Hello,

We are a university robotics team and need a mobile robot for the Eurobot 2011 contest. It drives itself about the table, collects discs, and sets them down on squares or on top of one another. We build one robot a year. We want it running early, because students learn by changing it. Repairs happen between matches, with hand tools.

The discs are 200 mm across and 50 mm high and lie flat on a level table. Allow 1.2 kg for the load, and raise it at least 60 mm. The robot should reach 0.5 m/s and run for a quarter of an hour on one charge; a match lasts 90 seconds. The batteries must come out without tools. It has to notice other robots on every side.

The rules fix the rest:
- Seen from above, the outline may measure 1,200 mm round at most.
- Height is limited to 350 mm. Only the stop button (up to 375 mm) and the beacon support may stand higher.
- The beacon support is 80 x 80 mm with hook tape on top, its surface 430 mm above the table. It carries the opponent's beacon, 3 N.
- A cord of at least 500 mm starts the robot when pulled.
- The stop button faces up and cuts power to everything that moves. Allow 100 N for a hasty hand.

One person carries the robot by its upper edge, so please stay under 8 kg. We also want to spot a loose wire without taking covers off.

Money is limited but a working robot comes first: think of a mid-priced one-off. Our workshop and its suppliers cover casting, moulding, welding, machining, sheet and tube work, printing, woodwork, coating and circuit boards, and we can order from the usual catalogues.

Regards,
The team

# The design

**A 200 mm disc inside a 1,200 mm outline**

The outline rule settles the layout. A frame of 270 by 304 mm already measures 1,148 mm round, and whatever gathers the discs must project within the remainder. I measure x forward from the rear face and z up from the table. A seated disc has its centre at x 176, in a bay 210 mm wide between the front castor brackets.

An axle under the middle would be harder to tip. But a gearmotor with encoder is 104 mm long, and with its wheel inside the frame it would reach to 10 mm from the centreline, straight through the disc. So the axle goes to x 40, the motors lie tail to tail, and a ball castor stands at each front corner.

The price is that nothing stands behind the axle. I estimate that the robot rears at 3.5 m/s², so the controller ramps at 2 m/s².

At the mass limit with a load, that ramp takes 9.2 kg x 2 m/s² = 18 N, or 0.26 N m at each 56 mm wheel. The motors give 0.9 N m at 200 rpm, which is 0.59 m/s. With about 60% of the weight on the driven wheels, rubber grips to roughly 8 x 9.81 x 0.6 x 0.8 = 38 N, so the tyres skid before the motors stall. Each wheel carries about 24 N, and 75 N when a hand strikes the stop button, at 23 mm from the gearbox face. I leave that to the gearbox's own bearings and will confirm their rating with the supplier. A 6 mm bulkhead milled from 6061 centres each gearbox.

**Taking the disc by its top**

The discs lie flat, so a fork can't get under them. A rim clamp has only 5 mm on each side and would meet the castor brackets at z 39, which leaves 11 mm of rim to hold. Suction on the top face needs no room beside the disc.

Two 40 mm cups sit at x 124, behind the disc's centre, and a rubber heel at x 85 stops the disc from tilting. The cups must hold 11.8 N x 91 / 39 = 28 N. They are rated at 42 N each; I estimate 71 N for the pair at 0.5 bar of vacuum. A small air cylinder pumps a larger one to make that vacuum, usually in two strokes.

For the lift I compare two belted lead screws with two air cylinders. The screws hold their height without power, but they also need guide rods, nuts and a belt. The cylinders, 20 mm bore by 80 mm stroke, guide the lift plate on their own 16 mm rods. In aluminium these are still about five times as stiff as 8 mm steel rods. They must be ordered specially, and they leave only 113 mm² of ring area. At 2.5 bar the pair lifts 2 x 113 x 0.25 = 56 N, against 16 N for the load and the 0.4 kg lift.

This sets the deck height. The plate's top is at z 60; 80 mm of stroke, 6 mm of clearance and a 129 mm cylinder body put the deck rails at z 275.

The cups need the disc in one place. Two servo jaws open to a mouth of 254 mm between their pads, then sweep the disc back against two tapered pins. A loaded disc drags with about 1.2 x 9.81 x 0.4 = 4.7 N. Each servo lasts at 0.9 N m, 12 N at the 74 mm arm tip, and I estimate a 13 N pull from the pair with the disc 20 mm short of its seat. The acetal pads have round noses so that they slide along the rim. An 8 mm stainless 303 shaft joins each jaw to its servo, with a plastic bush at the lower end.

**A cage built once and altered often**

Slotted 20 mm profile is the obvious frame for students. At about 0.45 kg/m, the 3.6 m in posts, uprights, top rails and crossbars would weigh 1.6 kg, against 0.54 kg in 15 x 15 x 2 mm angle. That would push my 7.2 kg estimate past 8 kg. So I bolt the cage from 6063-T6 angle, sawn and drilled in a jig. Carried by its two side rails, each sees 39 N at mid-span: 39 x 250 / 4 / 110 mm³ = 22 MPa, where 6063-T6 yields at 170 MPa or more.

One robot a year pays for no moulds or dies. The other families follow from that:
- Metal plates and bent pieces are laser-cut 5052-H32, 2 or 3 mm thick, with square bends of 2 mm inside radius.
- Wheel hubs, couplings, seat pins and mast posts are turned from 6061-T6.
- The side and rear sheets are 2 mm clear polycarbonate, so that the wiring shows. Their rail holes are 4 mm for M3 screws, which lets the plastic move.
- The saddle for the suction cylinders and two small blocks are printed in PETG.

M3 serves nearly every frame joint. Where no socket reaches a nut, in the post corners and under the motor board, the nut is clinched into the metal.

The stop button hangs at x 35 between the rear rail and the crossbars. A 100 N blow bends the 2 mm panel with 1.55 N m. Beside the 22.3 mm hole 21.7 mm of width remains, which gives 107 MPa; 5052-H32 yields near 195 MPa. Between the uprights the rear rail takes 62 N from the panel and 28 N from the crossbars: (31 x 72 + 14 x 47) / 110 mm³ = 26 MPa.

**Power, air and wires**

I buy the motors, servos, cylinders, valves, compressor, sensors and two construction-kit controllers. Two 7.2 V, 3 Ah packs in series hold 43 Wh. At 60 W that is 0.7 hours.

The stop button opens a relay that feeds everything that moves. The cooling fan is among it: fed with the controllers it would run on, and the motor board that it cools draws nothing after a stop. After a stop nothing starts until the start key is put back. Without current the supply valve vents the cylinders and the cups keep their vacuum, so a raised disc may sink with the lift but doesn't drop off at once.

Leads run in the deck rails and pass the deck through grommets. Keyed plugs of different series or numbers of ways keep most leads out of a wrong socket, though the left and right of a pair, the sensors' inputs, and the start key and vacuum switch can still be swapped. These need labels or plugs of their own before release. Hoses are 4 mm, mostly with push-in fittings.

**Building and mending it**

The drive cover comes first, with floor plate, low rail, rear sill and wheel drives. Then follow the rear wall and battery tray. The deck is built on the bench with its cylinders, servos and boards, and slides in from the front. Side sills, lift plate and jaws follow, and the top frame is lowered on last, before sheets and wiring.

A wheel drive drops out downward after four screws and its plugs. The packs slide out to the rear once a strap is opened and their plugs are parted.

**Against the brief**

- Outline, 1,200 mm: met at about 1,187 mm round the jaw switches, screw heads and start key. Loose battery and charging leads use most of the remainder and must be tucked in.
- Height, 350 mm: 349 mm as drawn, too close to count as met. The frame is 345 mm and its screw heads reach 347 mm. The clear hoses of the suction unit arch highest, with their middle at 347 mm: 347 + 2 = 349 mm. An arch 2 mm higher would break the limit, so they must be cut to length and tied down, then measured. The start cord lies snugly over the rear rail, at 345 + 1 = 346 mm. Its slack is wound on the handle, which it enters at 348.5 mm.
- Stop button: height met, top at 364 mm; the panel and frame hold 100 N by calculation, but the gearbox bearings' rating is still to be confirmed. Cutting power to everything that moves: met in the wiring, with the cooling fan behind the relay too; the relay itself isn't in the model yet and must be chosen.
- Beacon support: met, 80 x 80 mm at 430 mm. Two 10 mm posts carry the 3 N.
- Raising a disc 60 mm: met, 70 mm, which also clears a 50 mm disc for stacking.
- Load of 1.2 kg: grip is enough on paper, 71 N against 28 N, but to be tested. The lift isn't shown: 1.6 bar against about 1.5 bar rests on estimates.
- Speed: met, 0.59 m/s. Running time: met on paper.
- Mass: 7.2 kg estimated, to be weighed.
- Start cord: met, about 600 mm.
- Batteries without tools: met.
- Wiring in view: met, though the wheel motors' plugs and the rear bumper button's contacts show only from below, and the cards hide part of the view from the right.
- Repairs between matches: hand tools suffice, the time is to be tested.
- Noticing other robots: ten infrared sensors look forward, backward and sideways; to be tested.
- Cost: not costed. The special cylinders are the item to watch.
- Running early: not shown; the special cylinders' delivery time must be asked. Students can unbolt and redrill the cage.
- Finding discs and squares by itself: open, as the controllers' program has still to be written.

Three weak spots remain. The jaws are rigid and lead the frame, so the robot must approach walls at 0.15 m/s. A disc 60 mm short of its seat asks about 1 N m of each servo, slightly above its lasting torque, so the robot must drive closer first, which is still to be programmed. And after a pick I expect 1.6 bar in the bottle, when the lift needs about 1.5 bar with friction, so each pick must start from a full bottle. The left controller therefore holds a pick back for the filling time, counted from the relay's closing or the last use of air. How long the compressor takes to fill the bottle, which sets this wait, and whether a loaded lift still rises at 1.6 bar, must be measured. If it doesn't, the bottle must be larger.

design.py (build123d, millimetres) builds the pieces and their assembly, and ends with product, the parts list, where each made piece names the folder of its shop programs. Its other words: bodies: what moves as one, the first standing still; joins: how the copies of a body hold; joints: a tree, each at 0 in the pose drawn; stops: copies that meet at the end of a range; rolls: how it runs on the floor; cables: drawn only; order: each copy with the way it comes from, and how far; show: about six seconds of the product at work; along: threaded on before the wire is fixed; carries: the load of its use; yearly: how many are made in a year; spec: the ratings, loads, sizes and flows of such a product; drives: what moves each axis; tools: tool points with their payload. Part 1 of 4:

FILE: design.py
"""Eurobot 2011 contest robot: a bolted cage of aluminium angle on two driven wheels, with a
pneumatic suction lift and two servo jaws that sweep a 200 mm disc into its bay.
x runs forward from the rear face, y to the left, z up from the table."""
import math
from typing import NamedTuple

from build123d import *


LEFT, RIGHT = 1, -1
SIDES = (LEFT, RIGHT)
FORE, AFT, OUT, IN = Vector(1, 0, 0), Vector(-1, 0, 0), Vector(0, 1, 0), Vector(0, -1, 0)  # OUT and IN as on the left side
UP, DOWN = Vector(0, 0, 1), Vector(0, 0, -1)
STANDING, HANGING = (Align.CENTER, Align.CENTER, Align.MIN), (Align.CENTER, Align.CENTER, Align.MAX)

# Stock
LEG, WALL = 15, 2  # the frame's angle
SHEET, PLATE, BEND_R = 2, 3, 2
EDGE_BREAK = 0.3  # on the cut edges of aluminium sheet that a hand meets, by tumbler or chamfer mill; not drawn

# Cage
LENGTH, HALF_WIDTH, HEIGHT = 270, 152, 345
POST_Y, POST_REAR, POST_FRONT = HALF_WIDTH - WALL, WALL, LENGTH - WALL  # the posts' outer faces
RAIL_TOP = HEIGHT - WALL  # side rails and crossbars lie under the end rails
POST_TOP = RAIL_TOP - WALL
SILL_Z, SILL_H = 9, 40
SILL_Y, SILL_REAR = POST_Y + PLATE, POST_REAR - PLATE
POST_SCREW_X, POST_SCREW_Y = (10, LENGTH - 10), 142
SILL_SCREW_Z, DECK_SCREW_Z, TOP_SCREW_Z = (21, 39), (282, 290), 335
END_GAUGE = 8.5  # screws through the top of an end rail, from its outer face
DECK_Z, DECK_LEG, DECK_RAIL_H = 275, 30, 20
DECK_Y, DECK_TOP = POST_Y - WALL, DECK_Z + WALL
CROSSBAR_Y, CROSSBAR_SCREW_Y = 27, 36
UPRIGHT_Y, UPRIGHT_SCREW_Y = 91, 83
LOW_RAIL_Z, LOW_RAIL_LEG, LOW_SCREW_Z = 62, 20, 74
MID_RAIL_TOP, MID_SCREW_Z = 214, 205
NOTCH_PLAY, NOTCH_R = 0.5, 2  # room at a post, and the corners of milled notches
GUARD_Z, GUARD_H, GUARD_LEG = 140, 132, 35
GUARD_SCREW_PITCH, GUARD_SCREW_Y, GUARD_CLIP_X, GUARD_CLIP_PITCH = 104, 141.5, 239, 120
REAR_CLIP_Z, FRONT_CLIP_Z = (142, 162), 260
TAPE_Z, TAPE_LOW_Z, TAPE_W, TAPE_T = 271, 176, 18, 0.3

# Mast
MAST_X, MAST_Y, MAST_D = 132, 34, 10
BEACON, BEACON_TOP = 80, 430  # the contest's beacon support
HOOK_W, HOOK_PITCH, HOOK_T = 17, 20, 1
BEACON_Z = BEACON_TOP - HOOK_T - PLATE
MAST_H = BEACON_Z - RAIL_TOP
MAST_BACKING = (30, 10)  # spreads a knock on the mast along the crossbar's thin leg
TAP_DEPTH, TAP_DRILL_DEPTH = 10, 12.5  # blind M3 holes

# Clear sheets and cards
SIDE_SHEET_X, SIDE_SHEET_Z, SIDE_SHEET_SLANT = (100, 223), (62, 291), (13, 91)
SIDE_SHEET_SCREW = (144, 283)
REAR_SHEET_Z = (66, 211)
FAN_Y, FAN_Z = 48, 109
LOOSE_HOLE = 4  # lets plastics move under an M3 screw
NUMBER_CARD, SPONSOR_CARD, CARD_T = (170, 235, 88, 52), (171, 169, 104, 72), 0.3  # middle x and z, width, height

# Drive
AXLE_X, WHEEL_D, TYRE_W = 40, 56, 16
AXLE_Z = WHEEL_D / 2
RIM_D, TYRE_BORE, BOSS_D, BOSS_L = 46, 43, 20, 8  # the tyre's stretch holds four times the torque at which it skids
MOTOR_Y, BULKHEAD_T, BULKHEAD_H, BULKHEAD_SCREW_PITCH = 114, 6, 36, 20
HUB_Y = MOTOR_Y + BULKHEAD_T + 1
COVER_X, COVER_HALF = (6, 72), 147
COVER_LIP_X, COVER_LIP_HALF, COVER_WALL_Z = 59, 104, 14  # a motor with its wheel drops out past the lip
COVER_SCREW_X, COVER_SCREW_Y = 13, (30, 100)
FLOOR_X, FLOOR_Z = (65, 127), SILL_Z - PLATE
FLOOR_SCREW_X, FLOOR_SCREW_Y, ACCESS_HOLE = 63.5, (30, 90), 12
DISC_X, DISC_R, DISC_H = 176, 100, 50  # a playing disc, seated against the two seat pins
DISC_ROOM = 4  # from a seated disc to the floor plate and to the disc sensor
SEAT_PIN_D, SEAT_PIN_H, SEAT_PIN_ANGLE = 18, 26, 52  # the angle is taken about the disc's centre
SEAT_PIN_LAND, SEAT_PIN_TAPER = 6, 15  # the cone leads in a disc that comes down 5 too far aft
DISC_SENSOR, DISC_SENSOR_PITCH, DISC_SENSOR_ANGLE = (20, 12, 7), 12, 34
COVER_WAY, GROMMET_HOLE = ((52, 13), (34, 13)), 11  # ways for the motors' leads
CASTOR_X, CASTOR_Y = 203, 124
BRACKET_X, BRACKET_LEGS = (190, 252.5), (45, 30)
BRACKET_SCREW_X, BRACKET_SCREW_Z = (203, 247), (14.5, 22.5)
BUMPER_Z, BUMPER_HOLE = 27, 10.2

# Gearmotor, 36 mm planetary with encoder
GEAR_D, GEAR_L, CAN_L, ENCODER_L = 36, 33, 57, 14
PILOT_PLAY = 0.1
PILOT_D, PILOT_H, MOTOR_PCD, MOTOR_TAP_DEPTH = 22, 2.5, 28, 7
MOTOR_SHAFT_D, MOTOR_SHAFT_L, MOTOR_FLAT, MOTOR_FLAT_L = 8, 20, 1, 15
CAN_D, MOTOR_PLUG_H = 35.8, 4.5
MOTOR_PLUG_OFFSET = 0.2 * CAN_D
MOTOR_PLUGS = {"motor": (-5.5, 8), "encoder": (5, 10)}  # below the axis, and width

# Ball castor 22 with M8 stem
BALL_D, CASTOR_D, CASTOR_H, CASTOR_LIP, CASTOR_STEM = 22, 36, 29.5, 22, 20

# Nuts: across flats, height. Pan heads: diameter, height
NUT = {2: (4, 1.6), 3: (5.5, 2.4), 4: (7, 3.2), 8: (13, 6.8), 10: (16, 5)}
PAN = {2: (4, 1.6), 3: (5.6, 2.4), 4: (8, 3.1)}
PITCH = {2: 0.4, 3: 0.5, 4: 0.7, 5: 0.8, 6: 1, 8: 1.25, 10: 1.5}
CLEARANCE = {2: 2.4, 3: 3.4, 4: 4.5, 6: 6.6, 8: 9, 10: 10.5}
SINK_D = 6.72  # head of ISO 10642 M3
CLINCH_BODY, CLINCH_SHANK = (6.3, 1.5), (4.2, 0.9)  # self-clinching nut M3
BRACKET_TOP = CASTOR_H + NUT[8][1] + PLATE

# Lift
AXIS_Y = 133  # lift rods and jaw shafts
LIFT_X, LIFT_STROKE, LIFT_Z = 99, 80, 57
LIFT_PLATE_X, LIFT_PLATE_HALF, LIFT_NOTCH = (87, 147), 146, (133, 76, 64)  # notch: its back, half widths at mouth and back
LIFT_TOP = LIFT_Z + PLATE
BORE, ROD_D, PISTON_L, BARREL_D, CAP_D, CAP_FLATS = 20, 16, 10, 22, 30, 28  # ordered with an oversize rod, which also guides the plate
HEAD_L, BARREL_END, GLAND_END, COLLAR_END, NOSE_END = 18, 89, 107, 122, 129  # down from the deck rail
COLLAR_D, NOSE_D, STUD_L = 25, 20, 9
PORT_DROP, PORT_DEPTH = (11, 103), 4
ROD_L = DECK_Z - BARREL_END - LIFT_TOP
CUP_X, CUP_Y, CUP_D, CUP_H, CUP_HEX_H = 124, 42, 40, 19, 5  # the lips lie 13 inside a seated disc's rim
HEEL_X, HEEL = 85, 15  # the disc hangs ahead of the cups and bears up against the heel
HEEL_WASHER = (4.3, 12, 1.6)  # brings the heel level with the cups, which give 2.8 at most; the disc hangs level
PICK = DISC_H - (LIFT_Z - HEEL_WASHER[2] - HEEL)  # the lift's height when the heel meets a disc
REED, REED_BAND, REED_GROOVE = (5, 22), 6, 5.4  # the reeds reach over the piston in a groove of the end caps
REED_Z = [LIFT_TOP + ROD_L - PISTON_L / 2 + lift for lift in (PICK, LIFT_STROKE)]  # beside the piston's middle: on a disc, and up
G18, G18_PITCH, CUP_THREAD_L, CUP_HOLE = 9.73, 0.907, 7.5, 10.2  # G1/8

# Jaws
JAW_X, JAW_RANGE, JAW_SHUT, JAW_REACH = 224, 70, 63, 74  # shut: the pads meet a seated disc
SHAFT_D, SHAFT_PLAY, SHAFT_Z, SHAFT_FLAT = 8, 0.04, (34, 261.5), 0.8
EDGE = 0.5  # chamfer of turned pieces
BUSH_D, BUSH_L, BUSH_FLANGE, BUSH_FLANGE_T = 10, 5.5, 15, 1
THRUST_WASHER = (8.4, 16, 1.6)  # keeps the tip switch's nuts 1.9 above a disc
JAW_HUB, JAW_HUB_NOSE, JAW_HUB_TONGUE = 20, 11, 28  # a cube with a tongue; nose and tongue from the shaft
JAW_Z = BRACKET_TOP + BUSH_FLANGE_T + THRUST_WASHER[2] + JAW_HUB / 2
JAW_TOP = JAW_Z + JAW_HUB / 2
ARM_START, ARM_H, ARM_LEG, ARM_SCREW_X = 13.5, 40, 20, (17.5, 24)
PADDLE_START, PADDLE_END, ARM_NECK, TIP_NOTCH = 42, 71, 19, (58, 14)
PAD_T, PAD_PROUD, PAD_NOSE_R = 4, 2.5, 3  # the round nose slides along the disc's rim
PAD_SCREW_PITCH = 14  # the screws end flush with the paddle; 0.3 N m spares the acetal and the short thread
TIP_SWITCH = (JAW_REACH - 8.7, 11)  # along the arm and inward; a wall trips it 0.4 before it meets the arm's end, which spares the switch
TIP_SWITCH_SET = 1  # slots let it be set so far each way; its tripping point varies by 0.8
COUPLING_D, COUPLING_L, HORN_PCD = 20, 10, 14

# Standard servo
SERVO_L, SERVO_W, SERVO_AXIS, SERVO_UP, SERVO_DOWN = 40.4, 20, 10.1, 10, 26.7
EAR_L, EAR_T, EAR_PITCH, EAR_HOLE = 54.5, 2.5, (49.5, 10), 4.4
SERVO_BOSS_H, HORN_FACE, HORN_T = 1.6, 17.5, 2.5
SERVO_Z, SERVO_MID = DECK_TOP + EAR_T, SERVO_AXIS - SERVO_L / 2
SERVO_WINDOW = (42, 21, 2)  # length, width, corner radius
COUPLING_TOP = SERVO_Z - HORN_FACE
SHAFT_FLATS, SHAFT_FLAT_L = (JAW_Z - SHAFT_Z[0], COUPLING_TOP - COUPLING_L / 2 - SHAFT_Z[0]), 6  # for the set screws

# Range sensors (Sharp GP2Y0A) and their mounts
SENSOR_PITCH, SENSOR_EAR_T, SENSOR_BODY, SENSOR_H, LENS_PITCH = 37, 1.5, (29.5, 13, 6.3), 13.5, 20
SENSOR_PLUG = (10, 6, 5.5)
MOUNT_L, MOUNT_DROP, MOUNT_SENSOR, MOUNT_GAUGE, MOUNT_PITCH = 46, 35, 27, 9.5, 30
FLANK_MOUNT, REAR_MOUNT, FRONT_MOUNT = (60, 115), (22, 115), (252, 108)
HANGER_X, HANGER_W, HANGER_TAB_W, HANGER_STEP_Z, HANGER_SENSOR_Z = 242.5, 15, 20, 269.5, 242
HANGER_SCREW_PITCH, HANGER_SCREW_Z = 10, 287
SILL_SENSOR_X, SILL_SENSOR_Z, SILL_WINDOW, SILL_NOTCH_Z = 169, 35, 10, 36
SENSOR_PLATE_X, SENSOR_PLATE_Z, SENSOR_PLATE_SCREW = (150, 182), (11, 74), (155, 42)
SHORT_SPACER = 15
SENSOR_PLATE_Y = POST_Y - SHORT_SPACER
SHEET_BLOCK, SHEET_BLOCK_Z = (16, 12), 68
SWITCH_CASE, SWITCH_PITCH, SWITCH_FOOT = (19.8, 10.2, 6.4), 9.5, 2.9  # subminiature microswitch
CLIP_T, CLIP_REACH, CLIP_BORE, CLIP_W = 1.2, 8, 5, 7

# Deck
DECK_PLATE_X, DECK_PLATE_HALF, DECK_WAIST = (116, 265), 144, (184.5, 251, 116)  # the waist clears the servos
DECK_PLATE_Z, DECK_SCREW = DECK_Z - SHEET, (258, 130)
DECK_WAY = ((130, 0), (254, 94), (254, -94), (252, 8))  # ways for hoses and leads
CONTROLLER, CONTROLLER_H, BLOCK, LONG_SPACER = 90, 15, 15, 25
CONTROLLER_X, CONTROLLER_Y = 62.5, 89.5
CONTROLLER_TOP = POST_TOP - LONG_SPACER
BLOCK_DX, BLOCK_DY = (CONTROLLER - BLOCK) / 2, (CONTROLLER + BLOCK) / 2
PLUG_X, PLUG_Y, PLUG_PITCH, PLUGS, PLUG_H, PLUG_PIN = -39, 34, 5.5, 8, 9, (2.5, 6)
# Keyed plugs on a controller's top: place, body, and the socket that takes it
TOP_PLUGS = {"Ribbon plug": ((11, PLUG_Y), (12, 8, 7), (8, 4)), "Control plug": ((-29, -19.5), (6, 38, 8), (5, 34)), "Supply plug": ((38, 24), (6, 8, 9), (4, 6))}
CONTROL_WAYS, RIBBON_PITCH = 26, 1.27
KIT_GRIP = 0.04  # pegs and plugs are so much larger than their sockets
PANEL_X, PANEL_TOP, PANEL_FLANGE_X, PANEL_SCREW_X, PANEL_SPACER_Y = 98, RAIL_TOP - SHORT_SPACER, (58, 94), 76, 11
PANEL_REAR, PANEL_HALF = 5, 22
STOP_X, STOP_HOLE, STOP_HEAD, STOP_RISE, STOP_TRAVEL = 35, 22.3, 40, 36, 4
ROCKER_Y, ROCKER_Z, ROCKER_CUT = -12, 307, (19.2, 13)
KEY_Y, KEY_Z, KEY_HOLE = 15, 313, 6.2
ROCKER_TAB, KEY_TAB = (20, 293), (14, 305)  # width, lower end
HANDLE_X, HANDLE = 74, (40, 22, 17)
VALVE_X, VALVE_Z, VALVE, VALVE_HANGER_X, VALVE_SCREW_Y = 186, 296, (92, 36, 28), (150, 222), 10
VALVE_PORT_L, VALVE_PORT_Z = 5, (8, 20)
VALVE_PORTS = {"supply": ((4, VALVE[1] / 2, VALVE_PORT_Z[0]), OUT), "lift down": ((-10, VALVE[1] / 2, VALVE_PORT_Z[0]), OUT),
               "lift up": ((-VALVE[0] / 2, -10, VALVE_PORT_Z[0]), AFT),
               "pump out": ((-11, -VALVE[1] / 2, VALVE_PORT_Z[1]), IN), "pump home": ((-22, -VALVE[1] / 2, VALVE_PORT_Z[1]), IN)}
BOTTLE_AT, BOTTLE_D, BOTTLE_L, BOTTLE_AXIS, BOTTLE_PITCH, BOTTLE_INLET_X = (178, 84), 48, 120, 28, 70, -50
AIR_BLOCK, AIR_PORT_Z, AIR_BLOCK_PITCH, AIR_CAP = (26, 16, 22), 13, 18, (14, 18)  # regulator, 3/2 valves and vacuum switch
REGULATOR_XY, SUPPLY_VALVE_XY, RELEASE_VALVE_XY, VACUUM_SWITCH_XY = (144, 48), (226, 46), (200, 16), (166, 60)

# Suction unit, of construction-kit parts with an 8 mm pitch
KIT, KIT_W, KIT_HOLE = 8, 7.4, 4.8
BEAM_X, BEAM_HOLES, BEAM_Y, GUIDE_BEAM_Y = 186, 13, -108, -80
BEAM_Z = DECK_Z + SHORT_SPACER
BEAM_TOP = BEAM_Z + KIT
BEAM_END = KIT * (BEAM_HOLES - 1) / 2
GUIDE_X, GUIDE_HOLES = (BEAM_X - 4 * KIT, BEAM_X + 4 * KIT), 5
EYE_SPACER = 20
MINI_Z = BEAM_TOP + EYE_SPACER + KIT / 2
MINI_BODY, MINI_ROD_EYE, MINI_STROKE, MINI_PORTS, MINI_NIPPLE = (6, 48), 54, 20, (11, 43), 12  # along the cylinder from its eye
PUSHER_X, PUSHER_W, PUSHER_BORE = BEAM_X, 12, 10
SUCKER_X, SUCKER_D, SUCKER_BORE = BEAM_X + 2 * KIT, 16, 14
YOKE_X, YOKE_Y = (PUSHER_X + SUCKER_X) / 2, BEAM_Y + MINI_ROD_EYE
SLIDER, SLIDE_PIN, SLIDE_PIN_Z, SLIDE_PLAY = (28, 8, 20), (4, 60), BEAM_TOP + 6, 0.3  # the yoke's guide; 28 of the pin stay in the saddle
SADDLE_Y, SADDLE_H, CRADLE_W, CRADLE_PLAY = (-103, -62), 12, 38, 0.4  # the cradles keep both cylinders in line
CHECK_VALVE, CHECK_VALVE_X = (7, 16), 190

# Supply, boards and air
PACK, PACK_X, PACK_CAP, PACK_CAP_T = (47, 135, 24), 26, 20, 0.8  # six sub-C cells; they lie flat, to slide out under the rear tee
TRAY_X, TRAY_CHEEK, TRAY_SCREW_X, TRAY_SCREW_Z = (4.5, 80), (22, 240), 10.5, (225, 234)
TRAY_HALF, TRAY_STOP_X, TRAY_STOP_Z, PACK_PLAY = 64, (50, 74), 256, 1.5  # side stops at both ends of the packs
TRAY_TOP = MID_RAIL_TOP + SHEET
FUSE_HOLDER, FUSE_XY, FUSE_LEAD_PITCH = (18, 30, 10), (15, 35), 9  # one in each pack's red lead
SPLICE, SPLICE_XYZ = (5, 20), (40, -2, 272)  # joins the packs in series
STRAP_W, STRAP_T = 16, 1
BOARD_T, BOARD_SPACER, BOARD_INSET, BOARD_HOLE = 1.6, 8, 5, 3.2
MOTOR_BOARD, MOTOR_BOARD_AT = (48, 80), (43, -34)
DRIVER_Y, HEAT_PAD = 17, (28, 20, 9)  # the bridge drivers, and the pads that lead their heat into the cover
POWER_BOARD, POWER_BOARD_AT = (66, 130), (151, -72)
SENSOR_BOARD, SENSOR_BOARD_Y = (60, 44), 108  # one under each controller, on the flank mount's screws
INPUT_PITCH, INPUT_Y, TAIL_PAD_Y, SENSOR_SUPPLY_Y = 6.5, -5, 9, -16  # its sockets and wire pads, outward from its middle
SOCKET_H, SOCKET_PITCH, FEED_PITCH, HEADER_H = 7, 2.5, 5, 13  # of the boards' keyed sockets; their places in plan follow
MOTOR_SOCKETS = {"supply": (26, -34), "control": (61, -34), "left motor": (38, 0), "right motor": (48, -68), "left encoder": (51, 1), "right encoder": (35, -69)}
POWER_SOCKETS = {"charge": (133.5, -14), "battery": (148, -14), "motors": (165, -14), "key": (123, -23), "stop": (123, -32.5),
                 "left logic": (123, -44.5), "right logic": (123, -59), "fan": (123, -71), "control": (123, -89),
                 "vacuum switch": (123, -109), "supply valve": (123, -119), "release valve": (135, -130), "valves": (148, -130),
                 "compressor": (164, -129.5), "left servo": (179, -64), "right servo": (179, -80)}
COMPRESSOR_AT, COMPRESSOR_HEAD, COMPRESSOR_MOTOR, COMPRESSOR_FEET = (43, 84), (30, 30, 38), (27, 45), 37
HOSE, FITTING_D, FITTING_REACH, ELBOW_RISE, CUP_ELBOW_RISE = 4, 10, 15, 9, 14
REAR_TEE, DECK_TEE, LIFT_TEE = (14, -20, 257), (92, 0, 262), (CUP_X, 0, LIFT_TOP + CUP_ELBOW_RISE)
PACK_PLUG_AT, CHARGE_PLUG_AT = ((-9, 60, 205), (-9, -8, 205)), (304, -110, 276)
FAN, FAN_T, FILTER_T, FAN_PITCH, FAN_BORE, FAN_HUB = 50, 15, 10, 40, 46, 25

# Faces of bought units that something meets
CLIP_LOOP_Z = CLIP_BORE / 2 + CLIP_T
ROD_TAP_DEPTH, VALVE_TAP_DEPTH, FOOT_TAP_DEPTH, HEEL_STUD = 12, 8, 7, 10
COLLAR_SLEEVE = [(3, 0), (3, -3), (3.4, -3), (3, -4.5)]  # snaps into its fitting
SOCKET_DEPTH, COLLAR_T, NIPPLE_L, CUP_HEX, CUP_SPIGOT = 10, 2, 7, 14, 8
MINI_PISTON, MINI_ROD_D, PEG = (14, 20), 3.2, (4, 4)
SPLINE_D, SWITCH_TAGS, SWITCH_TAG_L, BUMPER_DEPTH = 5.9, (-8, 0.8, 8), 6.4, 14
STOP_COLLAR, STOP_THREAD, STOP_STEM, STOP_NECK, STOP_BLOCK = (30, 12), 22, 24, 13, (26, 12, 28)
ROCKER_DEPTH, ROCKER_TAGS, ROCKER_TAG_L = 12.5, {"off": -7, "common": 0, "on": 7}, 7.5
SOCKET_L, KEY_NECK, KEY_PIN, KEY_GRIP, KEY_EYE = 14, 3, (3.5, 14), (18, 12), 16  # 3.5 mm jack
POWER_PLUG_L, CHARGE_PLUG_L = 30, 24


# ---------------------------------------------------------------- places

def handed(vector, side):
    """A point or direction of the left side, on the given side."""
    x, y, z = vector
    return Vector(x, y * side, z)


def frame(origin, z, y=None):
    """A place whose own z, and y if it matters, point as given."""
    z = Vector(z)
    return Plane(origin, x_dir=None if y is None else Vector(y).cross(z), z_dir=z).location


def bar(heel, first, second, side=LEFT):
    """The place of an angle: the middle of its heel, and the ways that its two legs point."""
    first, second = handed(first, side), handed(second, side)
    return frame(handed(heel, side), first.cross(second), second)


def spot(place, x, y, z):
    return (place * Pos(x, y, z)).position


def spread(middle, pitch):
    return middle - pitch / 2, middle + pitch / 2


def middle(pair):
    return (pair[0] + pair[1]) / 2


def span(pair):
    return pair[1] - pair[0]


def behind_disc(angle, side, radius):
    """A place on the floor plate, whose own y points at a seated disc's centre."""
    return Pos(DISC_X, 0, SILL_Z) * Rot(0, 0, -side * angle - 90) * Pos(0, -radius, 0)


POST_Z, UPRIGHT_Z = (SILL_Z, POST_TOP), (LOW_RAIL_Z + WALL, RAIL_TOP)
RAIL_X, DECK_RAIL_X, SILL_X = (POST_REAR, POST_FRONT), (POST_REAR + WALL, POST_FRONT - WALL), (SILL_REAR, POST_FRONT)
REAR_POST_AT = {s: bar((POST_REAR, POST_Y, middle(POST_Z)), FORE, IN, s) for s in SIDES}
FRONT_POST_AT = {s: bar((POST_FRONT, POST_Y, middle(POST_Z)), AFT, IN, s) for s in SIDES}
UPRIGHT_AT = {s: bar((POST_REAR, UPRIGHT_Y, middle(UPRIGHT_Z)), FORE, IN, s) for s in SIDES}
TOP_RAIL_AT = {s: bar((LENGTH / 2, HALF_WIDTH, RAIL_TOP), DOWN, IN, s) for s in SIDES}
CROSSBAR_AT = {s: bar((LENGTH / 2, CROSSBAR_Y, RAIL_TOP), DOWN, OUT, s) for s in SIDES}
DECK_RAIL_AT = {s: bar((LENGTH / 2, DECK_Y, DECK_Z), IN, UP, s) for s in SIDES}
GUARD_AT = {s: bar((POST_FRONT - WALL, DECK_Y, GUARD_Z), AFT, IN, s) for s in SIDES}
BRACKET_AT = {s: bar((middle(BRACKET_X), POST_Y, BRACKET_TOP), IN, DOWN, s) for s in SIDES}
REAR_RAIL_AT, FRONT_RAIL_AT = bar((0, 0, HEIGHT), DOWN, FORE), bar((LENGTH, 0, HEIGHT), DOWN, AFT)
LOW_RAIL_AT, MID_RAIL_AT = bar((0, 0, LOW_RAIL_Z), FORE, UP), bar((0, 0, MID_RAIL_TOP), FORE, DOWN)
SILL_AT = {s: frame((0, s * middle((POST_Y, SILL_Y)), SILL_Z), IN, UP) for s in SIDES}
REAR_SILL_AT = frame((middle((SILL_REAR, POST_REAR)), 0, SILL_Z), FORE, UP)
SIDE_SHEET_AT = {s: frame((0, s * (POST_Y - SHEET / 2) + SHEET / 2, 0), IN, UP) for s in SIDES}
SENSOR_PLATE_AT = {s: frame((0, s * (SENSOR_PLATE_Y - SHEET / 2) + SHEET / 2, 0), IN, UP) for s in SIDES}
REAR_SHEET_AT = frame((POST_REAR, 0, 0), FORE, UP)
COVER_AT, TRAY_AT, PANEL_AT = Pos(0, 0, LOW_RAIL_Z), Pos(0, 0, MID_RAIL_TOP), Pos(0, 0, PANEL_TOP)
FLOOR_AT, DECK_PLATE_AT, LIFT_PLATE_AT = Pos(0, 0, FLOOR_Z), Pos(0, 0, DECK_PLATE_Z), Pos(0, 0, LIFT_Z)
BEACON_AT = Pos(MAST_X, 0, BEACON_Z)
BULKHEAD_AT = {s: frame((AXLE_X, s * MOTOR_Y, AXLE_Z), OUT * s, DOWN * s) for s in SIDES}
MOTOR_AT = {s: frame((AXLE_X, s * MOTOR_Y, AXLE_Z), OUT * s, AFT * s) for s in SIDES}
WHEEL_AT = {s: frame((AXLE_X, s * HUB_Y, AXLE_Z), OUT * s, DOWN) for s in SIDES}
CYLINDER_AT = {s: Pos(LIFT_X, s * AXIS_Y, DECK_Z) for s in SIDES}
SERVO_AT = {s: frame((JAW_X, s * AXIS_Y, SERVO_Z), DOWN, IN) for s in SIDES}
SHAFT_AT = {s: frame((JAW_X, s * AXIS_Y, SHAFT_Z[0]), UP, OUT * s) for s in SIDES}
COUPLING_AT = {s: frame((JAW_X, s * AXIS_Y, COUPLING_TOP - COUPLING_L), UP, OUT * s) for s in SIDES}
JAW_HUB_AT = {s: frame((JAW_X, s * AXIS_Y, JAW_Z), UP * s, OUT * s) for s in SIDES}
ARM_X = (JAW_X + ARM_START, JAW_X + JAW_REACH)
ARM_AT = {s: bar((middle(ARM_X), AXIS_Y, JAW_TOP), DOWN, IN, s) for s in SIDES}
PAD_X, PAD_Z = (JAW_X + PADDLE_START, JAW_X + PADDLE_END + PAD_PROUD), (JAW_TOP - ARM_H - PAD_PROUD, JAW_TOP - TIP_NOTCH[1])
TIP_SWITCH_AT = {s: frame((JAW_X + TIP_SWITCH[0], s * (AXIS_Y - TIP_SWITCH[1]), JAW_TOP - WALL), DOWN, FORE) for s in SIDES}
PAD_AT = {s: frame((middle(PAD_X), s * (AXIS_Y - WALL), middle(PAD_Z)), IN * s, UP * s) for s in SIDES}
SEAT_PIN_AT = {s: behind_disc(SEAT_PIN_ANGLE, s, DISC_R + SEAT_PIN_D / 2) for s in SIDES}
DISC_SENSOR_AT = behind_disc(DISC_SENSOR_ANGLE, RIGHT, DISC_R + DISC_ROOM + DISC_SENSOR[1] / 2)
REGULATOR_AT, SUPPLY_VALVE_AT = Pos(*REGULATOR_XY, DECK_Z), frame((*SUPPLY_VALVE_XY, DECK_Z), UP, IN)
RELEASE_VALVE_AT, VACUUM_SWITCH_AT = frame((*RELEASE_VALVE_XY, DECK_PLATE_Z), DOWN, FORE), frame((*VACUUM_SWITCH_XY, DECK_PLATE_Z), DOWN, IN)
SADDLE_AT, SLIDER_AT = Pos(YOKE_X, 0, BEAM_TOP), Pos(YOKE_X, YOKE_Y, MINI_Z - KIT / 2 - SLIDER[2])
SENSOR_BOARD_AT = {s: frame((FLANK_MOUNT[0], s * SENSOR_BOARD_Y, DECK_TOP + BOARD_SPACER + BOARD_T), DOWN, OUT * s) for s in SIDES}
SENSOR_BOARD_HOLES = [(x, FLANK_MOUNT[1] + MOUNT_GAUGE - SENSOR_BOARD_Y) for x in spread(0, MOUNT_PITCH)]
INPUT_X = [INPUT_PITCH * (k - (PLUGS - 1) / 2) for k in range(PLUGS)]
HANGER_AT = {s: frame((HANGER_X, s * AXIS_Y, 0), UP, OUT * s) for s in SIDES}
VALVE_HANGER_AT = [Pos(x, 0, VALVE_Z) for x in VALVE_HANGER_X]
MOTOR_BOARD_PLACE = Pos(*MOTOR_BOARD_AT, LOW_RAIL_Z + BOARD_SPACER)
POWER_BOARD_PLACE = frame((*POWER_BOARD_AT, DECK_PLATE_Z - BOARD_SPACER), DOWN, OUT)
FAN_AT, FILTER_AT = [frame((x, FAN_Y, FAN_Z), AFT, OUT) for x in (POST_REAR + SHEET + FAN_T, POST_REAR)]
STOP_AT = Pos(STOP_X, 0, PANEL_TOP)
CONTROLLER_AT = {s: Pos(CONTROLLER_X, s * CONTROLLER_Y, CONTROLLER_TOP) for s in SIDES}

# Sensor mounts, left then right of each: flank, rear, front
MOUNT_AT = [bar((*heel, z), DOWN, look, s)
            for heel, z, look in ((FLANK_MOUNT, DECK_Z, OUT), (REAR_MOUNT, DECK_Z, AFT), (FRONT_MOUNT, RAIL_TOP, FORE)) for s in SIDES]
# Range sensors, left then right of each: flank, rear, front, hanger, sill. A sensor's plug lies on its -y side
SENSOR_AT = [frame(spot(m, MOUNT_SENSOR, PLATE, 0), spot(m, 0, 1, 0) - m.position, UP) for m in MOUNT_AT]
SENSOR_AT += [frame((HANGER_X, s * AXIS_Y, HANGER_SENSOR_Z), OUT * s, AFT) for s in SIDES]
SENSOR_AT += [frame((SILL_SENSOR_X, s * SENSOR_PLATE_Y, SILL_SENSOR_Z), OUT * s, AFT) for s in SIDES]


# ---------------------------------------------------------------- screws: each joint's holes are drilled from these

class Screw(NamedTuple):
    head: str
    d: int
    length: int
    seat: Vector  # where the head bears
    way: Vector  # the way that the head faces
    grip: float  # from head to nut; 0 in a tapped hole
    clinched: bool = False  # its nut is pressed into the piece behind

    @property
    def kind(self):
        return f"{self.head} screw M{self.d}x{self.length}"

    @property
    def place(self):
        return frame(self.seat, self.way)

    @property
    def nut_place(self):
        return frame(self.seat - self.way * self.grip, -self.way, FORE if self.way.Y else OUT)


def screws(length, way, seats, grip=0, sides=SIDES, head="Pan", d=3, clinched=False):
    """Like screws at seats of the left side, and their mirror images."""
    return [Screw(head, d, length, handed(seat, s), handed(way, s), grip, clinched) for s in sides for seat in seats]


def on(side, joint):
    return [s for s in joint if s.seat.Y * side > 0]


def board_holes(size):
    return [(x, y) for x in spread(0, size[0] - 2 * BOARD_INSET) for y in spread(0, size[1] - 2 * BOARD_INSET)]


def sensor_screws(place, grip=0):
    seats = [spot(place, x, 0, SENSOR_EAR_T) for x in spread(0, SENSOR_PITCH)]
    return screws(6, spot(place, 0, 0, 1) - place.position, seats, grip, ONCE)


ONCE = (LEFT,)
LAP, THICK_LAP = 2 * WALL, WALL + PLATE
MOTOR_HOLE = MOTOR_PCD / 2 * math.cos(math.radians(45))
BULKHEAD_Y = MOTOR_Y + BULKHEAD_T / 2
BLOCK_XY = [(CONTROLLER_X + dx, CONTROLLER_Y + dy) for dx in (-BLOCK_DX, BLOCK_DX) for dy in (-BLOCK_DY, BLOCK_DY)]

# No socket fits in the posts' corners or under the motor board, so the nuts there are clinched
SILL_POST = screws(8, OUT, [(x, SILL_Y, z) for x in POST_SCREW_X for z in SILL_SCREW_Z], THICK_LAP, clinched=True)
REAR_SILL_POST = screws(8, AFT, [(SILL_REAR, POST_SCREW_Y, z) for z in SILL_SCREW_Z], THICK_LAP, clinched=True)
TOP_POST = screws(8, OUT, [(x, HALF_WIDTH, TOP_SCREW_Z) for x in POST_SCREW_X], LAP, clinched=True)
REAR_RAIL_POST = screws(8, AFT, [(0, y, TOP_SCREW_Z) for y in (POST_SCREW_Y, UPRIGHT_SCREW_Y)], LAP, clinched=True)
FRONT_RAIL_POST = screws(8, FORE, [(LENGTH, POST_SCREW_Y, TOP_SCREW_Z)], LAP, clinched=True)

DECK_POST = screws(8, OUT, [(x, POST_Y, z) for x in POST_SCREW_X for z in DECK_SCREW_Z], LAP)
LOW_RAIL_POST = screws(8, AFT, [(0, y, LOW_SCREW_Z) for y in (POST_SCREW_Y, UPRIGHT_SCREW_Y)], LAP)
MID_RAIL_UPRIGHT = screws(8, AFT, [(0, UPRIGHT_SCREW_Y, MID_SCREW_Z)], LAP)
CROSSBAR_RAIL = screws(8, UP, [(x, CROSSBAR_SCREW_Y, HEIGHT) for x in (END_GAUGE, LENGTH - END_GAUGE)], LAP)
GUARD_POST = screws(8, FORE, [(POST_FRONT, GUARD_SCREW_Y, z) for z in spread(GUARD_Z, GUARD_SCREW_PITCH)], LAP)
GUARD_CLIP = screws(6, OUT, [(GUARD_CLIP_X, DECK_Y, z) for z in spread(GUARD_Z, GUARD_CLIP_PITCH)], WALL + CLIP_T)
REAR_CLIP = screws(6, AFT, [(POST_REAR, POST_SCREW_Y, z) for z in REAR_CLIP_Z], WALL + CLIP_T)
FRONT_CLIP = screws(6, FORE, [(POST_FRONT, POST_SCREW_Y, FRONT_CLIP_Z)], WALL + CLIP_T)
MAST_FOOT = screws(10, DOWN, [(MAST_X, MAST_Y, POST_TOP - PLATE)])
MAST_TOP = screws(12, UP, [(MAST_X, MAST_Y, BEACON_Z + PLATE)], head="Countersunk")
REAR_SHEET_RAIL = screws(8, AFT, [(0, 0, z) for z in (LOW_SCREW_Z, MID_SCREW_Z)], LAP, ONCE)
FAN_SHEET = screws(30, AFT, [(POST_REAR - FILTER_T, y, z) for y in spread(FAN_Y, FAN_PITCH) for z in spread(FAN_Z, FAN_PITCH)], FILTER_T + SHEET + FAN_T, ONCE)
SIDE_SHEET_RAIL = screws(8, OUT, [(SIDE_SHEET_SCREW[0], POST_Y, SIDE_SHEET_SCREW[1])], LAP)
SIDE_SHEET_BLOCK = screws(20, OUT, [(SILL_SENSOR_X, POST_Y, SHEET_BLOCK_Z)], SHORT_SPACER + SHEET)
SENSOR_PLATE_SILL = screws(25, OUT, [(SENSOR_PLATE_SCREW[0], SILL_Y, SENSOR_PLATE_SCREW[1])], PLATE + SHORT_SPACER + SHEET)

COVER_RAIL = screws(8, UP, [(COVER_SCREW_X, y, LOW_RAIL_Z + WALL) for y in COVER_SCREW_Y], LAP)
FLOOR_COVER = screws(8, DOWN, [(FLOOR_SCREW_X, y, FLOOR_Z) for y in FLOOR_SCREW_Y], THICK_LAP, head="Countersunk")
BULKHEAD_SILL = screws(12, AFT, [(SILL_REAR, BULKHEAD_Y, z) for z in spread(AXLE_Z, BULKHEAD_SCREW_PITCH)], head="Countersunk")
BULKHEAD_COVER = screws(10, FORE, [(COVER_X[1], BULKHEAD_Y, z) for z in spread(AXLE_Z, BULKHEAD_SCREW_PITCH)])
MOTOR_BULKHEAD = screws(12, OUT, [(x, MOTOR_Y + BULKHEAD_T, z) for x in spread(AXLE_X, 2 * MOTOR_HOLE) for z in spread(AXLE_Z, 2 * MOTOR_HOLE)], head="Countersunk")
SET_L = 6
WHEEL_SET = screws(SET_L, DOWN, [(AXLE_X, HUB_Y + BOSS_L / 2, AXLE_Z - MOTOR_SHAFT_D / 2 + MOTOR_FLAT - SET_L)], head="Set", d=4)
BRACKET_SILL = screws(10, OUT, [(x, SILL_Y, z) for x in BRACKET_SCREW_X for z in BRACKET_SCREW_Z], 2 * PLATE)
SEAT_PIN_FLOOR = screws(12, DOWN, [spot(SEAT_PIN_AT[LEFT], 0, 0, -PLATE)], head="Countersunk")
DISC_SENSOR_FLOOR = screws(12, DOWN, [spot(DISC_SENSOR_AT, x, 0, -PLATE) for x in spread(0, DISC_SENSOR_PITCH)], PLATE + DISC_SENSOR[2], ONCE, d=2)
MOTOR_BOARD_COVER = screws(16, UP, [spot(MOTOR_BOARD_PLACE, x, y, BOARD_T) for x, y in board_holes(MOTOR_BOARD)], BOARD_T + BOARD_SPACER + SHEET, ONCE, clinched=True)
COMPRESSOR_COVER = screws(8, UP, [(x, COMPRESSOR_AT[1], LOW_RAIL_Z + PLATE) for x in spread(COMPRESSOR_AT[0], COMPRESSOR_FEET)], THICK_LAP, ONCE)
TRAY_UPRIGHT = screws(8, OUT, [(TRAY_SCREW_X, UPRIGHT_Y, z) for z in TRAY_SCREW_Z], LAP)

LIFT_ROD = screws(12, DOWN, [(LIFT_X, AXIS_Y, LIFT_Z)], head="Thread-locked", d=6)
SERVO_RAIL = screws(8, UP, [(x, y, SERVO_Z) for x in spread(JAW_X + SERVO_MID, EAR_PITCH[0]) for y in spread(AXIS_Y, EAR_PITCH[1])], EAR_T + WALL)
COUPLING_HORN = screws(12, DOWN, [(x, AXIS_Y, COUPLING_TOP - COUPLING_L) for x in spread(JAW_X, HORN_PCD)], d=2)
SHAFT_SET_Y = AXIS_Y + SHAFT_D / 2 - SHAFT_FLAT + SET_L
COUPLING_SET = screws(SET_L, OUT, [(JAW_X, SHAFT_SET_Y, COUPLING_TOP - COUPLING_L / 2)], head="Set", d=4)
JAW_HUB_SET = screws(SET_L, OUT, [(JAW_X, SHAFT_SET_Y, JAW_Z)], head="Set", d=4)
ARM_HUB = screws(10, IN, [(JAW_X + x, AXIS_Y - WALL, JAW_Z) for x in ARM_SCREW_X])
PAD_ARM = screws(PAD_T + WALL, IN, [spot(PAD_AT[LEFT], x, 0, PAD_T) for x in spread(0, PAD_SCREW_PITCH)], head="Countersunk")
TIP_SWITCH_ARM = screws(10, UP, [(JAW_X + TIP_SWITCH[0], y, JAW_TOP) for y in spread(AXIS_Y - TIP_SWITCH[1], SWITCH_PITCH)], WALL + SWITCH_CASE[2], d=2)

FLANK_MOUNT_RAIL = screws(16, UP, [spot(SENSOR_BOARD_AT[LEFT], x, y, 0) for x, y in SENSOR_BOARD_HOLES])
REAR_MOUNT_RAIL = screws(8, UP, [(REAR_MOUNT[0] - MOUNT_GAUGE, REAR_MOUNT[1] + MOUNT_PITCH / 2, DECK_TOP)], head="Countersunk")  # one screw, so that it can be aimed
FRONT_MOUNT_RAIL = screws(6, UP, [(FRONT_MOUNT[0] + MOUNT_GAUGE, y, HEIGHT) for y in spread(FRONT_MOUNT[1], MOUNT_PITCH)])
HANGER_RAIL = screws(8, OUT, [(x, POST_Y, HANGER_SCREW_Z) for x in spread(HANGER_X, HANGER_SCREW_PITCH)], LAP)
SENSOR_SCREWS = [sensor_screws(place, 0 if k < len(MOUNT_AT) else SENSOR_EAR_T + SHEET) for k, place in enumerate(SENSOR_AT)]

POWER_HOLES = [spot(POWER_BOARD_PLACE, x, y, 0) for x, y in board_holes(POWER_BOARD)]
POWER_RAIL_HOLES = [p for p in POWER_HOLES if p.Y < DECK_LEG - DECK_Y]
POWER_BOARD_RAIL = screws(16, UP, [(p.X, p.Y, DECK_TOP) for p in POWER_RAIL_HOLES], LAP + BOARD_SPACER + BOARD_T, ONCE)
POWER_BOARD_DECK = screws(16, UP, [(p.X, p.Y, DECK_Z) for p in POWER_HOLES if p not in POWER_RAIL_HOLES], SHEET + BOARD_SPACER + BOARD_T, ONCE)
DECK_RAIL = screws(8, UP, [(p.X, -p.Y, DECK_TOP) for p in POWER_RAIL_HOLES], LAP, ONCE)
DECK_CORNER = screws(8, UP, [(*DECK_SCREW, DECK_TOP)], LAP, head="Countersunk")  # flush, so that a socket reaches the post's nuts
BEAM_DECK = screws(30, UP, [(BEAM_X + dx, y, BEAM_TOP) for y in (BEAM_Y, GUIDE_BEAM_Y) for dx in (-BEAM_END, BEAM_END)], KIT + SHORT_SPACER + SHEET, ONCE, d=4)
MINI_BEAM = screws(40, UP, [(x, BEAM_Y, MINI_Z + KIT / 2) for x in (PUSHER_X, SUCKER_X)], 2 * KIT + EYE_SPACER, ONCE, d=4)
YOKE_ROD = screws(25, UP, [(x, YOKE_Y, MINI_Z + 1.5 * KIT) for x in (PUSHER_X, SUCKER_X)], sides=ONCE, d=4)
SADDLE_BEAM = screws(25, UP, [(x, GUIDE_BEAM_Y, BEAM_TOP + SADDLE_H) for x in (PUSHER_X, SUCKER_X)], SADDLE_H + KIT, ONCE, d=4)
BLOCK_RAIL = screws(8, UP, [(x, y, RAIL_TOP) for x, y in BLOCK_XY])
BLOCK_SPACER = screws(20, DOWN, [(x, y, CONTROLLER_TOP - BLOCK) for x, y in BLOCK_XY])
PANEL_RAIL = screws(25, UP, [(POST_SCREW_X[0], PANEL_SPACER_Y, HEIGHT)], WALL + SHORT_SPACER + SHEET)
PANEL_CROSSBAR = screws(8, OUT, [(PANEL_SCREW_X, CROSSBAR_Y + WALL, TOP_SCREW_Z + 1)], LAP)
VALVE_CROSSBAR = screws(8, OUT, [(x, CROSSBAR_Y + WALL, TOP_SCREW_Z) for x in VALVE_HANGER_X], LAP)
VALVE_HANGER = screws(8, DOWN, [(x, VALVE_SCREW_Y, VALVE_Z - SHEET) for x in VALVE_HANGER_X])
AIR_DECK = screws(8, DOWN, [(x, at[1], DECK_PLATE_Z) for at, pitch in ((BOTTLE_AT, BOTTLE_PITCH), (REGULATOR_XY, AIR_BLOCK_PITCH), (SUPPLY_VALVE_XY, AIR_BLOCK_PITCH))
                            for x in spread(at[0], pitch)], sides=ONCE)
VACUUM_DECK = screws(8, UP, [spot(place, x, 0, -SHEET) for place in (RELEASE_VALVE_AT, VACUUM_SWITCH_AT) for x in spread(0, AIR_BLOCK_PITCH)], sides=ONCE)

SCREWS = [s for joint in (
    SILL_POST, REAR_SILL_POST, DECK_POST, TOP_POST, REAR_RAIL_POST, FRONT_RAIL_POST, LOW_RAIL_POST, MID_RAIL_UPRIGHT, CROSSBAR_RAIL,
    GUARD_POST, GUARD_CLIP, REAR_CLIP, FRONT_CLIP, MAST_FOOT, MAST_TOP, REAR_SHEET_RAIL, FAN_SHEET, SIDE_SHEET_RAIL, SIDE_SHEET_BLOCK,
    SENSOR_PLATE_SILL, COVER_RAIL, FLOOR_COVER, BULKHEAD_SILL, BULKHEAD_COVER, MOTOR_BULKHEAD, WHEEL_SET, BRACKET_SILL, DISC_SENSOR_FLOOR,
    MOTOR_BOARD_COVER, COMPRESSOR_COVER, TRAY_UPRIGHT, LIFT_ROD, SERVO_RAIL, COUPLING_HORN, COUPLING_SET, JAW_HUB_SET, ARM_HUB, TIP_SWITCH_ARM,
    FLANK_MOUNT_RAIL, REAR_MOUNT_RAIL, FRONT_MOUNT_RAIL, HANGER_RAIL, *SENSOR_SCREWS, POWER_BOARD_RAIL, POWER_BOARD_DECK, DECK_RAIL, DECK_CORNER,
    BEAM_DECK, MINI_BEAM, YOKE_ROD, BLOCK_RAIL, BLOCK_SPACER, PANEL_RAIL, PANEL_CROSSBAR, VALVE_CROSSBAR, VALVE_HANGER, AIR_DECK, VACUUM_DECK,
    SEAT_PIN_FLOOR, PAD_ARM, SADDLE_BEAM) for s in joint]


# ---------------------------------------------------------------- features, used inside BuildPart

def box(x, y, z, mode=Mode.ADD):
    """A block between pairs of limits."""
    with Locations((middle(x), middle(y), middle(z))):
        Box(abs(span(x)), abs(span(y)), abs(span(z)), mode=mode)


def rod(d, start, way, length, mode=Mode.ADD):
    with Locations(frame(start, way)):
        Cylinder(d / 2, length, align=STANDING, mode=mode)


def bore(d, start, way, length):
    rod(d, start, way, length, Mode.SUBTRACT)


def turned(*profile):
    """A solid of revolution about z from (radius, z) corners."""
    revolve(Face(Wire.make_polygon([(r, 0, z) for r, z in profile])), Axis.Z)


def angle(first, second, wall, length):
    """A length of angle: heel on the z axis, first leg along x, second along y."""
    box((0, first), (0, wall), spread(0, length))
    box((0, wall), (0, second), spread(0, length))


def drill(place, *joints):
    """Clearance holes and countersinks for these screws, in the piece that stands at place."""
    for joint in joints:
        seats, d = [place.inverse() * s.place for s in joint], joint[0].d
        with Locations(*seats):
            Cylinder(CLEARANCE[d] / 2, joint[0].grip or joint[0].length, align=HANGING, mode=Mode.SUBTRACT)
            if joint[0].head == "Countersunk":
                Cone(d / 2, SINK_D / 2, (SINK_D - d) / 2, align=HANGING, mode=Mode.SUBTRACT)


def drill_for_nuts(place, *joints):
    """As drill, in the piece that takes the nuts: a clinch nut's hole has the size of its shank."""
    drill(place, *joints)
    with Locations(*[place.inverse() * s.nut_place for joint in joints for s in joint if s.clinched]):
        Cylinder(CLINCH_SHANK[0] / 2, WALL, align=HANGING, mode=Mode.SUBTRACT)


def blind_tap(start, way, d=3):
    bore(d, start, way, TAP_DEPTH)
    bore(d - PITCH[d], start, way, TAP_DRILL_DEPTH)


def folded(*line):
    """The section of a bent sheet, from the corners of its middle line; all bends are square."""
    points = [Vector(p) for p in line]
    normals = [(b - a).normalized().rotate(Axis.Z, 90) * SHEET / 2 for a, b in zip(points, points[1:])]
    shifts = [normals[0], *(a + b for a, b in zip(normals, normals[1:])), normals[-1]]
    section = Face(Wire.make_polygon([p + n for p, n in zip(points, shifts)] + [p - n for p, n in zip(points, shifts)][::-1]))
    for corner, shift, before, after in zip(points[1:], shifts[1:], normals, normals[1:]):
        inward = shift * math.copysign(1, before.cross(after).Z)
        for at, radius in ((corner + inward, BEND_R), (corner - inward, BEND_R + SHEET)):
            section = section.fillet_2d(radius, [section.vertices().sort_by_distance(at)[0]])
    return section


# ---------------------------------------------------------------- cage

def rear_post(side):
    with BuildPart() as post:
        angle(LEG, LEG, WALL, span(POST_Z))
        drill_for_nuts(REAR_POST_AT[side], SILL_POST, DECK_POST, TOP_POST, REAR_SILL_POST, LOW_RAIL_POST, REAR_CLIP, REAR_RAIL_POST)
    return post.part


def front_post(side):
    with BuildPart() as post:
        angle(LEG, LEG, WALL, span(POST_Z))
        drill_for_nuts(FRONT_POST_AT[side], SILL_POST, DECK_POST, TOP_POST, GUARD_POST, FRONT_CLIP, FRONT_RAIL_POST)
    return post.part


def upright(side):
    with BuildPart() as post:
        angle(LEG, LEG, WALL, span(UPRIGHT_Z))
        drill_for_nuts(UPRIGHT_AT[side], LOW_RAIL_POST, MID_RAIL_UPRIGHT, REAR_RAIL_POST, TRAY_UPRIGHT)
    return post.part


def top_rail(side):
    with BuildPart() as rail:
        angle(LEG, LEG, WALL, span(RAIL_X))
        drill(TOP_RAIL_AT[side], TOP_POST, BLOCK_RAIL)
    return rail.part

def crossbar(side):
    with BuildPart() as rail:
        angle(LEG, LEG, WALL, span(RAIL_X))
        drill(CROSSBAR_AT[side], CROSSBAR_RAIL, BLOCK_RAIL, MAST_FOOT, PANEL_CROSSBAR, VALVE_CROSSBAR)
    return rail.part


def deck_rail(side):
    local = DECK_RAIL_AT[side].inverse()
    with BuildPart() as rail:
        angle(DECK_LEG, DECK_RAIL_H, WALL, span(DECK_RAIL_X))
        with BuildSketch(Plane(local * Pos(JAW_X + SERVO_MID, side * AXIS_Y, DECK_Z))):
            RectangleRounded(*SERVO_WINDOW)
        extrude(amount=WALL, mode=Mode.SUBTRACT)
        with Locations(local * CYLINDER_AT[side]):
            Cylinder(CLEARANCE[10] / 2, WALL, align=STANDING, mode=Mode.SUBTRACT)
        drill(DECK_RAIL_AT[side], DECK_POST, SIDE_SHEET_RAIL, HANGER_RAIL, SERVO_RAIL, DECK_RAIL, DECK_CORNER, POWER_BOARD_RAIL,
              FLANK_MOUNT_RAIL, REAR_MOUNT_RAIL)
    return rail.part


def sill(side):
    with BuildPart() as flat:
        with BuildSketch():
            with Locations((middle(SILL_X), SILL_H / 2)):
                Rectangle(span(SILL_X), SILL_H)
            with Locations((SILL_SENSOR_X, SILL_H)):  # the range sensor looks out through a notch and a hole
                SlotOverall(2 * (SILL_Z + SILL_H - SILL_NOTCH_Z), SILL_WINDOW, rotation=90, mode=Mode.SUBTRACT)
            with Locations((SILL_SENSOR_X, SILL_SENSOR_Z - LENS_PITCH / 2 - SILL_Z)):
                Circle(SILL_WINDOW / 2, mode=Mode.SUBTRACT)
        extrude(amount=PLATE / 2, both=True)
        drill(SILL_AT[side], SILL_POST, BRACKET_SILL, SENSOR_PLATE_SILL)
    return flat.part


def castor_bracket(side):
    local = BRACKET_AT[side].inverse()
    with BuildPart() as bracket:
        angle(*BRACKET_LEGS, PLATE, span(BRACKET_X))
        for x, y, d in ((CASTOR_X, CASTOR_Y, CLEARANCE[8]), (JAW_X, AXIS_Y, BUSH_D)):
            with Locations(local * Pos(x, side * y, BRACKET_TOP)):
                Cylinder(d / 2, PLATE, align=HANGING, mode=Mode.SUBTRACT)
        drill(BRACKET_AT[side], BRACKET_SILL)
    return bracket.part


def make_left_rear_post(): return rear_post(LEFT)
def make_right_rear_post(): return rear_post(RIGHT)
def make_left_front_post(): return front_post(LEFT)
def make_right_front_post(): return front_post(RIGHT)
def make_left_upright(): return upright(LEFT)
def make_right_upright(): return upright(RIGHT)
def make_left_top_rail(): return top_rail(LEFT)
def make_right_top_rail(): return top_rail(RIGHT)
def make_left_crossbar(): return crossbar(LEFT)
def make_right_crossbar(): return crossbar(RIGHT)
def make_left_deck_rail(): return deck_rail(LEFT)
def make_right_deck_rail(): return deck_rail(RIGHT)
def make_left_castor_bracket(): return castor_bracket(LEFT)
def make_right_castor_bracket(): return castor_bracket(RIGHT)
def make_side_sill(): return sill(LEFT)


def make_rear_sill():
    with BuildPart() as flat:
        box(spread(0, 2 * POST_Y), (0, SILL_H), spread(0, PLATE))
        with Locations((0, BUMPER_Z - SILL_Z)):
            Hole(BUMPER_HOLE / 2)
        drill(REAR_SILL_AT, REAR_SILL_POST, BULKHEAD_SILL)
    return flat.part


def make_rear_top_rail():
    with BuildPart() as rail:
        angle(LEG, LEG, WALL, 2 * HALF_WIDTH)
        drill(REAR_RAIL_AT, REAR_RAIL_POST, CROSSBAR_RAIL, PANEL_RAIL)
    return rail.part


def make_front_top_rail():
    with BuildPart() as rail:
        angle(LEG, LEG, WALL, 2 * HALF_WIDTH)
        drill(FRONT_RAIL_AT, FRONT_RAIL_POST, CROSSBAR_RAIL, FRONT_MOUNT_RAIL)
    return rail.part


def notched_rail(leg, half, place, *joints):
    """An angle whose level leg is cut back at both ends, where it laps a post."""
    with BuildPart() as rail:
        angle(leg, leg, WALL, 2 * half)
        with BuildSketch(Plane.XZ):
            with Locations((WALL, -half), (WALL, half)):
                RectangleRounded(2 * leg, 2 * (LEG + NOTCH_R), NOTCH_R, align=(Align.MIN, Align.CENTER))
        extrude(amount=-WALL, mode=Mode.SUBTRACT)
        drill(place, *joints)
    return rail.part


def make_low_rail():
    return notched_rail(LOW_RAIL_LEG, POST_Y, LOW_RAIL_AT, LOW_RAIL_POST, REAR_SHEET_RAIL, COVER_RAIL)


def make_middle_rail():
    return notched_rail(LEG, UPRIGHT_Y, MID_RAIL_AT, MID_RAIL_UPRIGHT, REAR_SHEET_RAIL)


def make_post_guard():
    with BuildPart() as guard:
        angle(GUARD_LEG, LEG, WALL, GUARD_H)
        drill(GUARD_AT[LEFT], GUARD_POST, GUARD_CLIP)
    return guard.part


def make_mast_post():
    with BuildPart() as post:
        Cylinder(MAST_D / 2, MAST_H, align=STANDING)
        chamfer(post.edges().filter_by(GeomType.CIRCLE), EDGE)
        blind_tap((0, 0, 0), UP)
        blind_tap((0, 0, MAST_H), DOWN)
    return post.part


def make_mast_backing():
    with BuildPart() as strip:
        with BuildSketch():
            RectangleRounded(*MAST_BACKING, 1)
            Circle(CLEARANCE[3] / 2, mode=Mode.SUBTRACT)
        extrude(amount=PLATE)
    return strip.part


def make_beacon_plate():
    with BuildPart() as plate:
        with BuildSketch():
            RectangleRounded(BEACON, BEACON, 1)
        extrude(amount=PLATE)
        drill(BEACON_AT, MAST_TOP)
    return plate.part


def make_side_sheet():
    (rear, front), (low, high) = SIDE_SHEET_X, SIDE_SHEET_Z
    with BuildPart() as sheet:
        with BuildSketch() as outline:
            Polygon((rear, low), (front, low), (front, high), (rear + SIDE_SHEET_SLANT[0], high), (rear, high - SIDE_SHEET_SLANT[1]), align=None)
            fillet(outline.vertices(), 1)
        extrude(amount=SHEET)
        for joint in (SIDE_SHEET_RAIL, SIDE_SHEET_BLOCK):
            with Locations((joint[0].seat.X, joint[0].seat.Z)):
                Hole(LOOSE_HOLE / 2)
    return sheet.part


def make_rear_sheet():
    with BuildPart() as sheet:
        with BuildSketch():
            with Locations((0, middle(REAR_SHEET_Z))):
                RectangleRounded(2 * (UPRIGHT_Y - LEG - NOTCH_PLAY), span(REAR_SHEET_Z), 1)
            with Locations((FAN_Y, FAN_Z)):
                Circle(FAN_BORE / 2, mode=Mode.SUBTRACT)
            with Locations((0, LOW_SCREW_Z), (0, MID_SCREW_Z)):
                Circle(LOOSE_HOLE / 2, mode=Mode.SUBTRACT)
        extrude(amount=SHEET)
        drill(REAR_SHEET_AT, FAN_SHEET)
    return sheet.part


# ---------------------------------------------------------------- drive

def make_drive_cover():
    wall_x, lip_z = COVER_X[1] - SHEET / 2, SILL_Z + SHEET / 2 - LOW_RAIL_Z
    with BuildPart() as cover:
        extrude(Plane.XZ * folded((COVER_X[0], -SHEET / 2), (wall_x, -SHEET / 2), (wall_x, lip_z), (COVER_LIP_X, lip_z)), COVER_HALF, both=True)
        for s in SIDES:  # the lip stops short of the bulkheads and wheels
            box(COVER_X, (s * COVER_LIP_HALF, s * COVER_HALF), (-LOW_RAIL_Z, COVER_WALL_Z - LOW_RAIL_Z), Mode.SUBTRACT)
        for x, y in COVER_WAY:
            bore(GROMMET_HOLE, (x, y, 0), DOWN, SHEET)
        drill_for_nuts(COVER_AT, COVER_RAIL, FLOOR_COVER, BULKHEAD_COVER, MOTOR_BOARD_COVER, COMPRESSOR_COVER)
    return cover.part
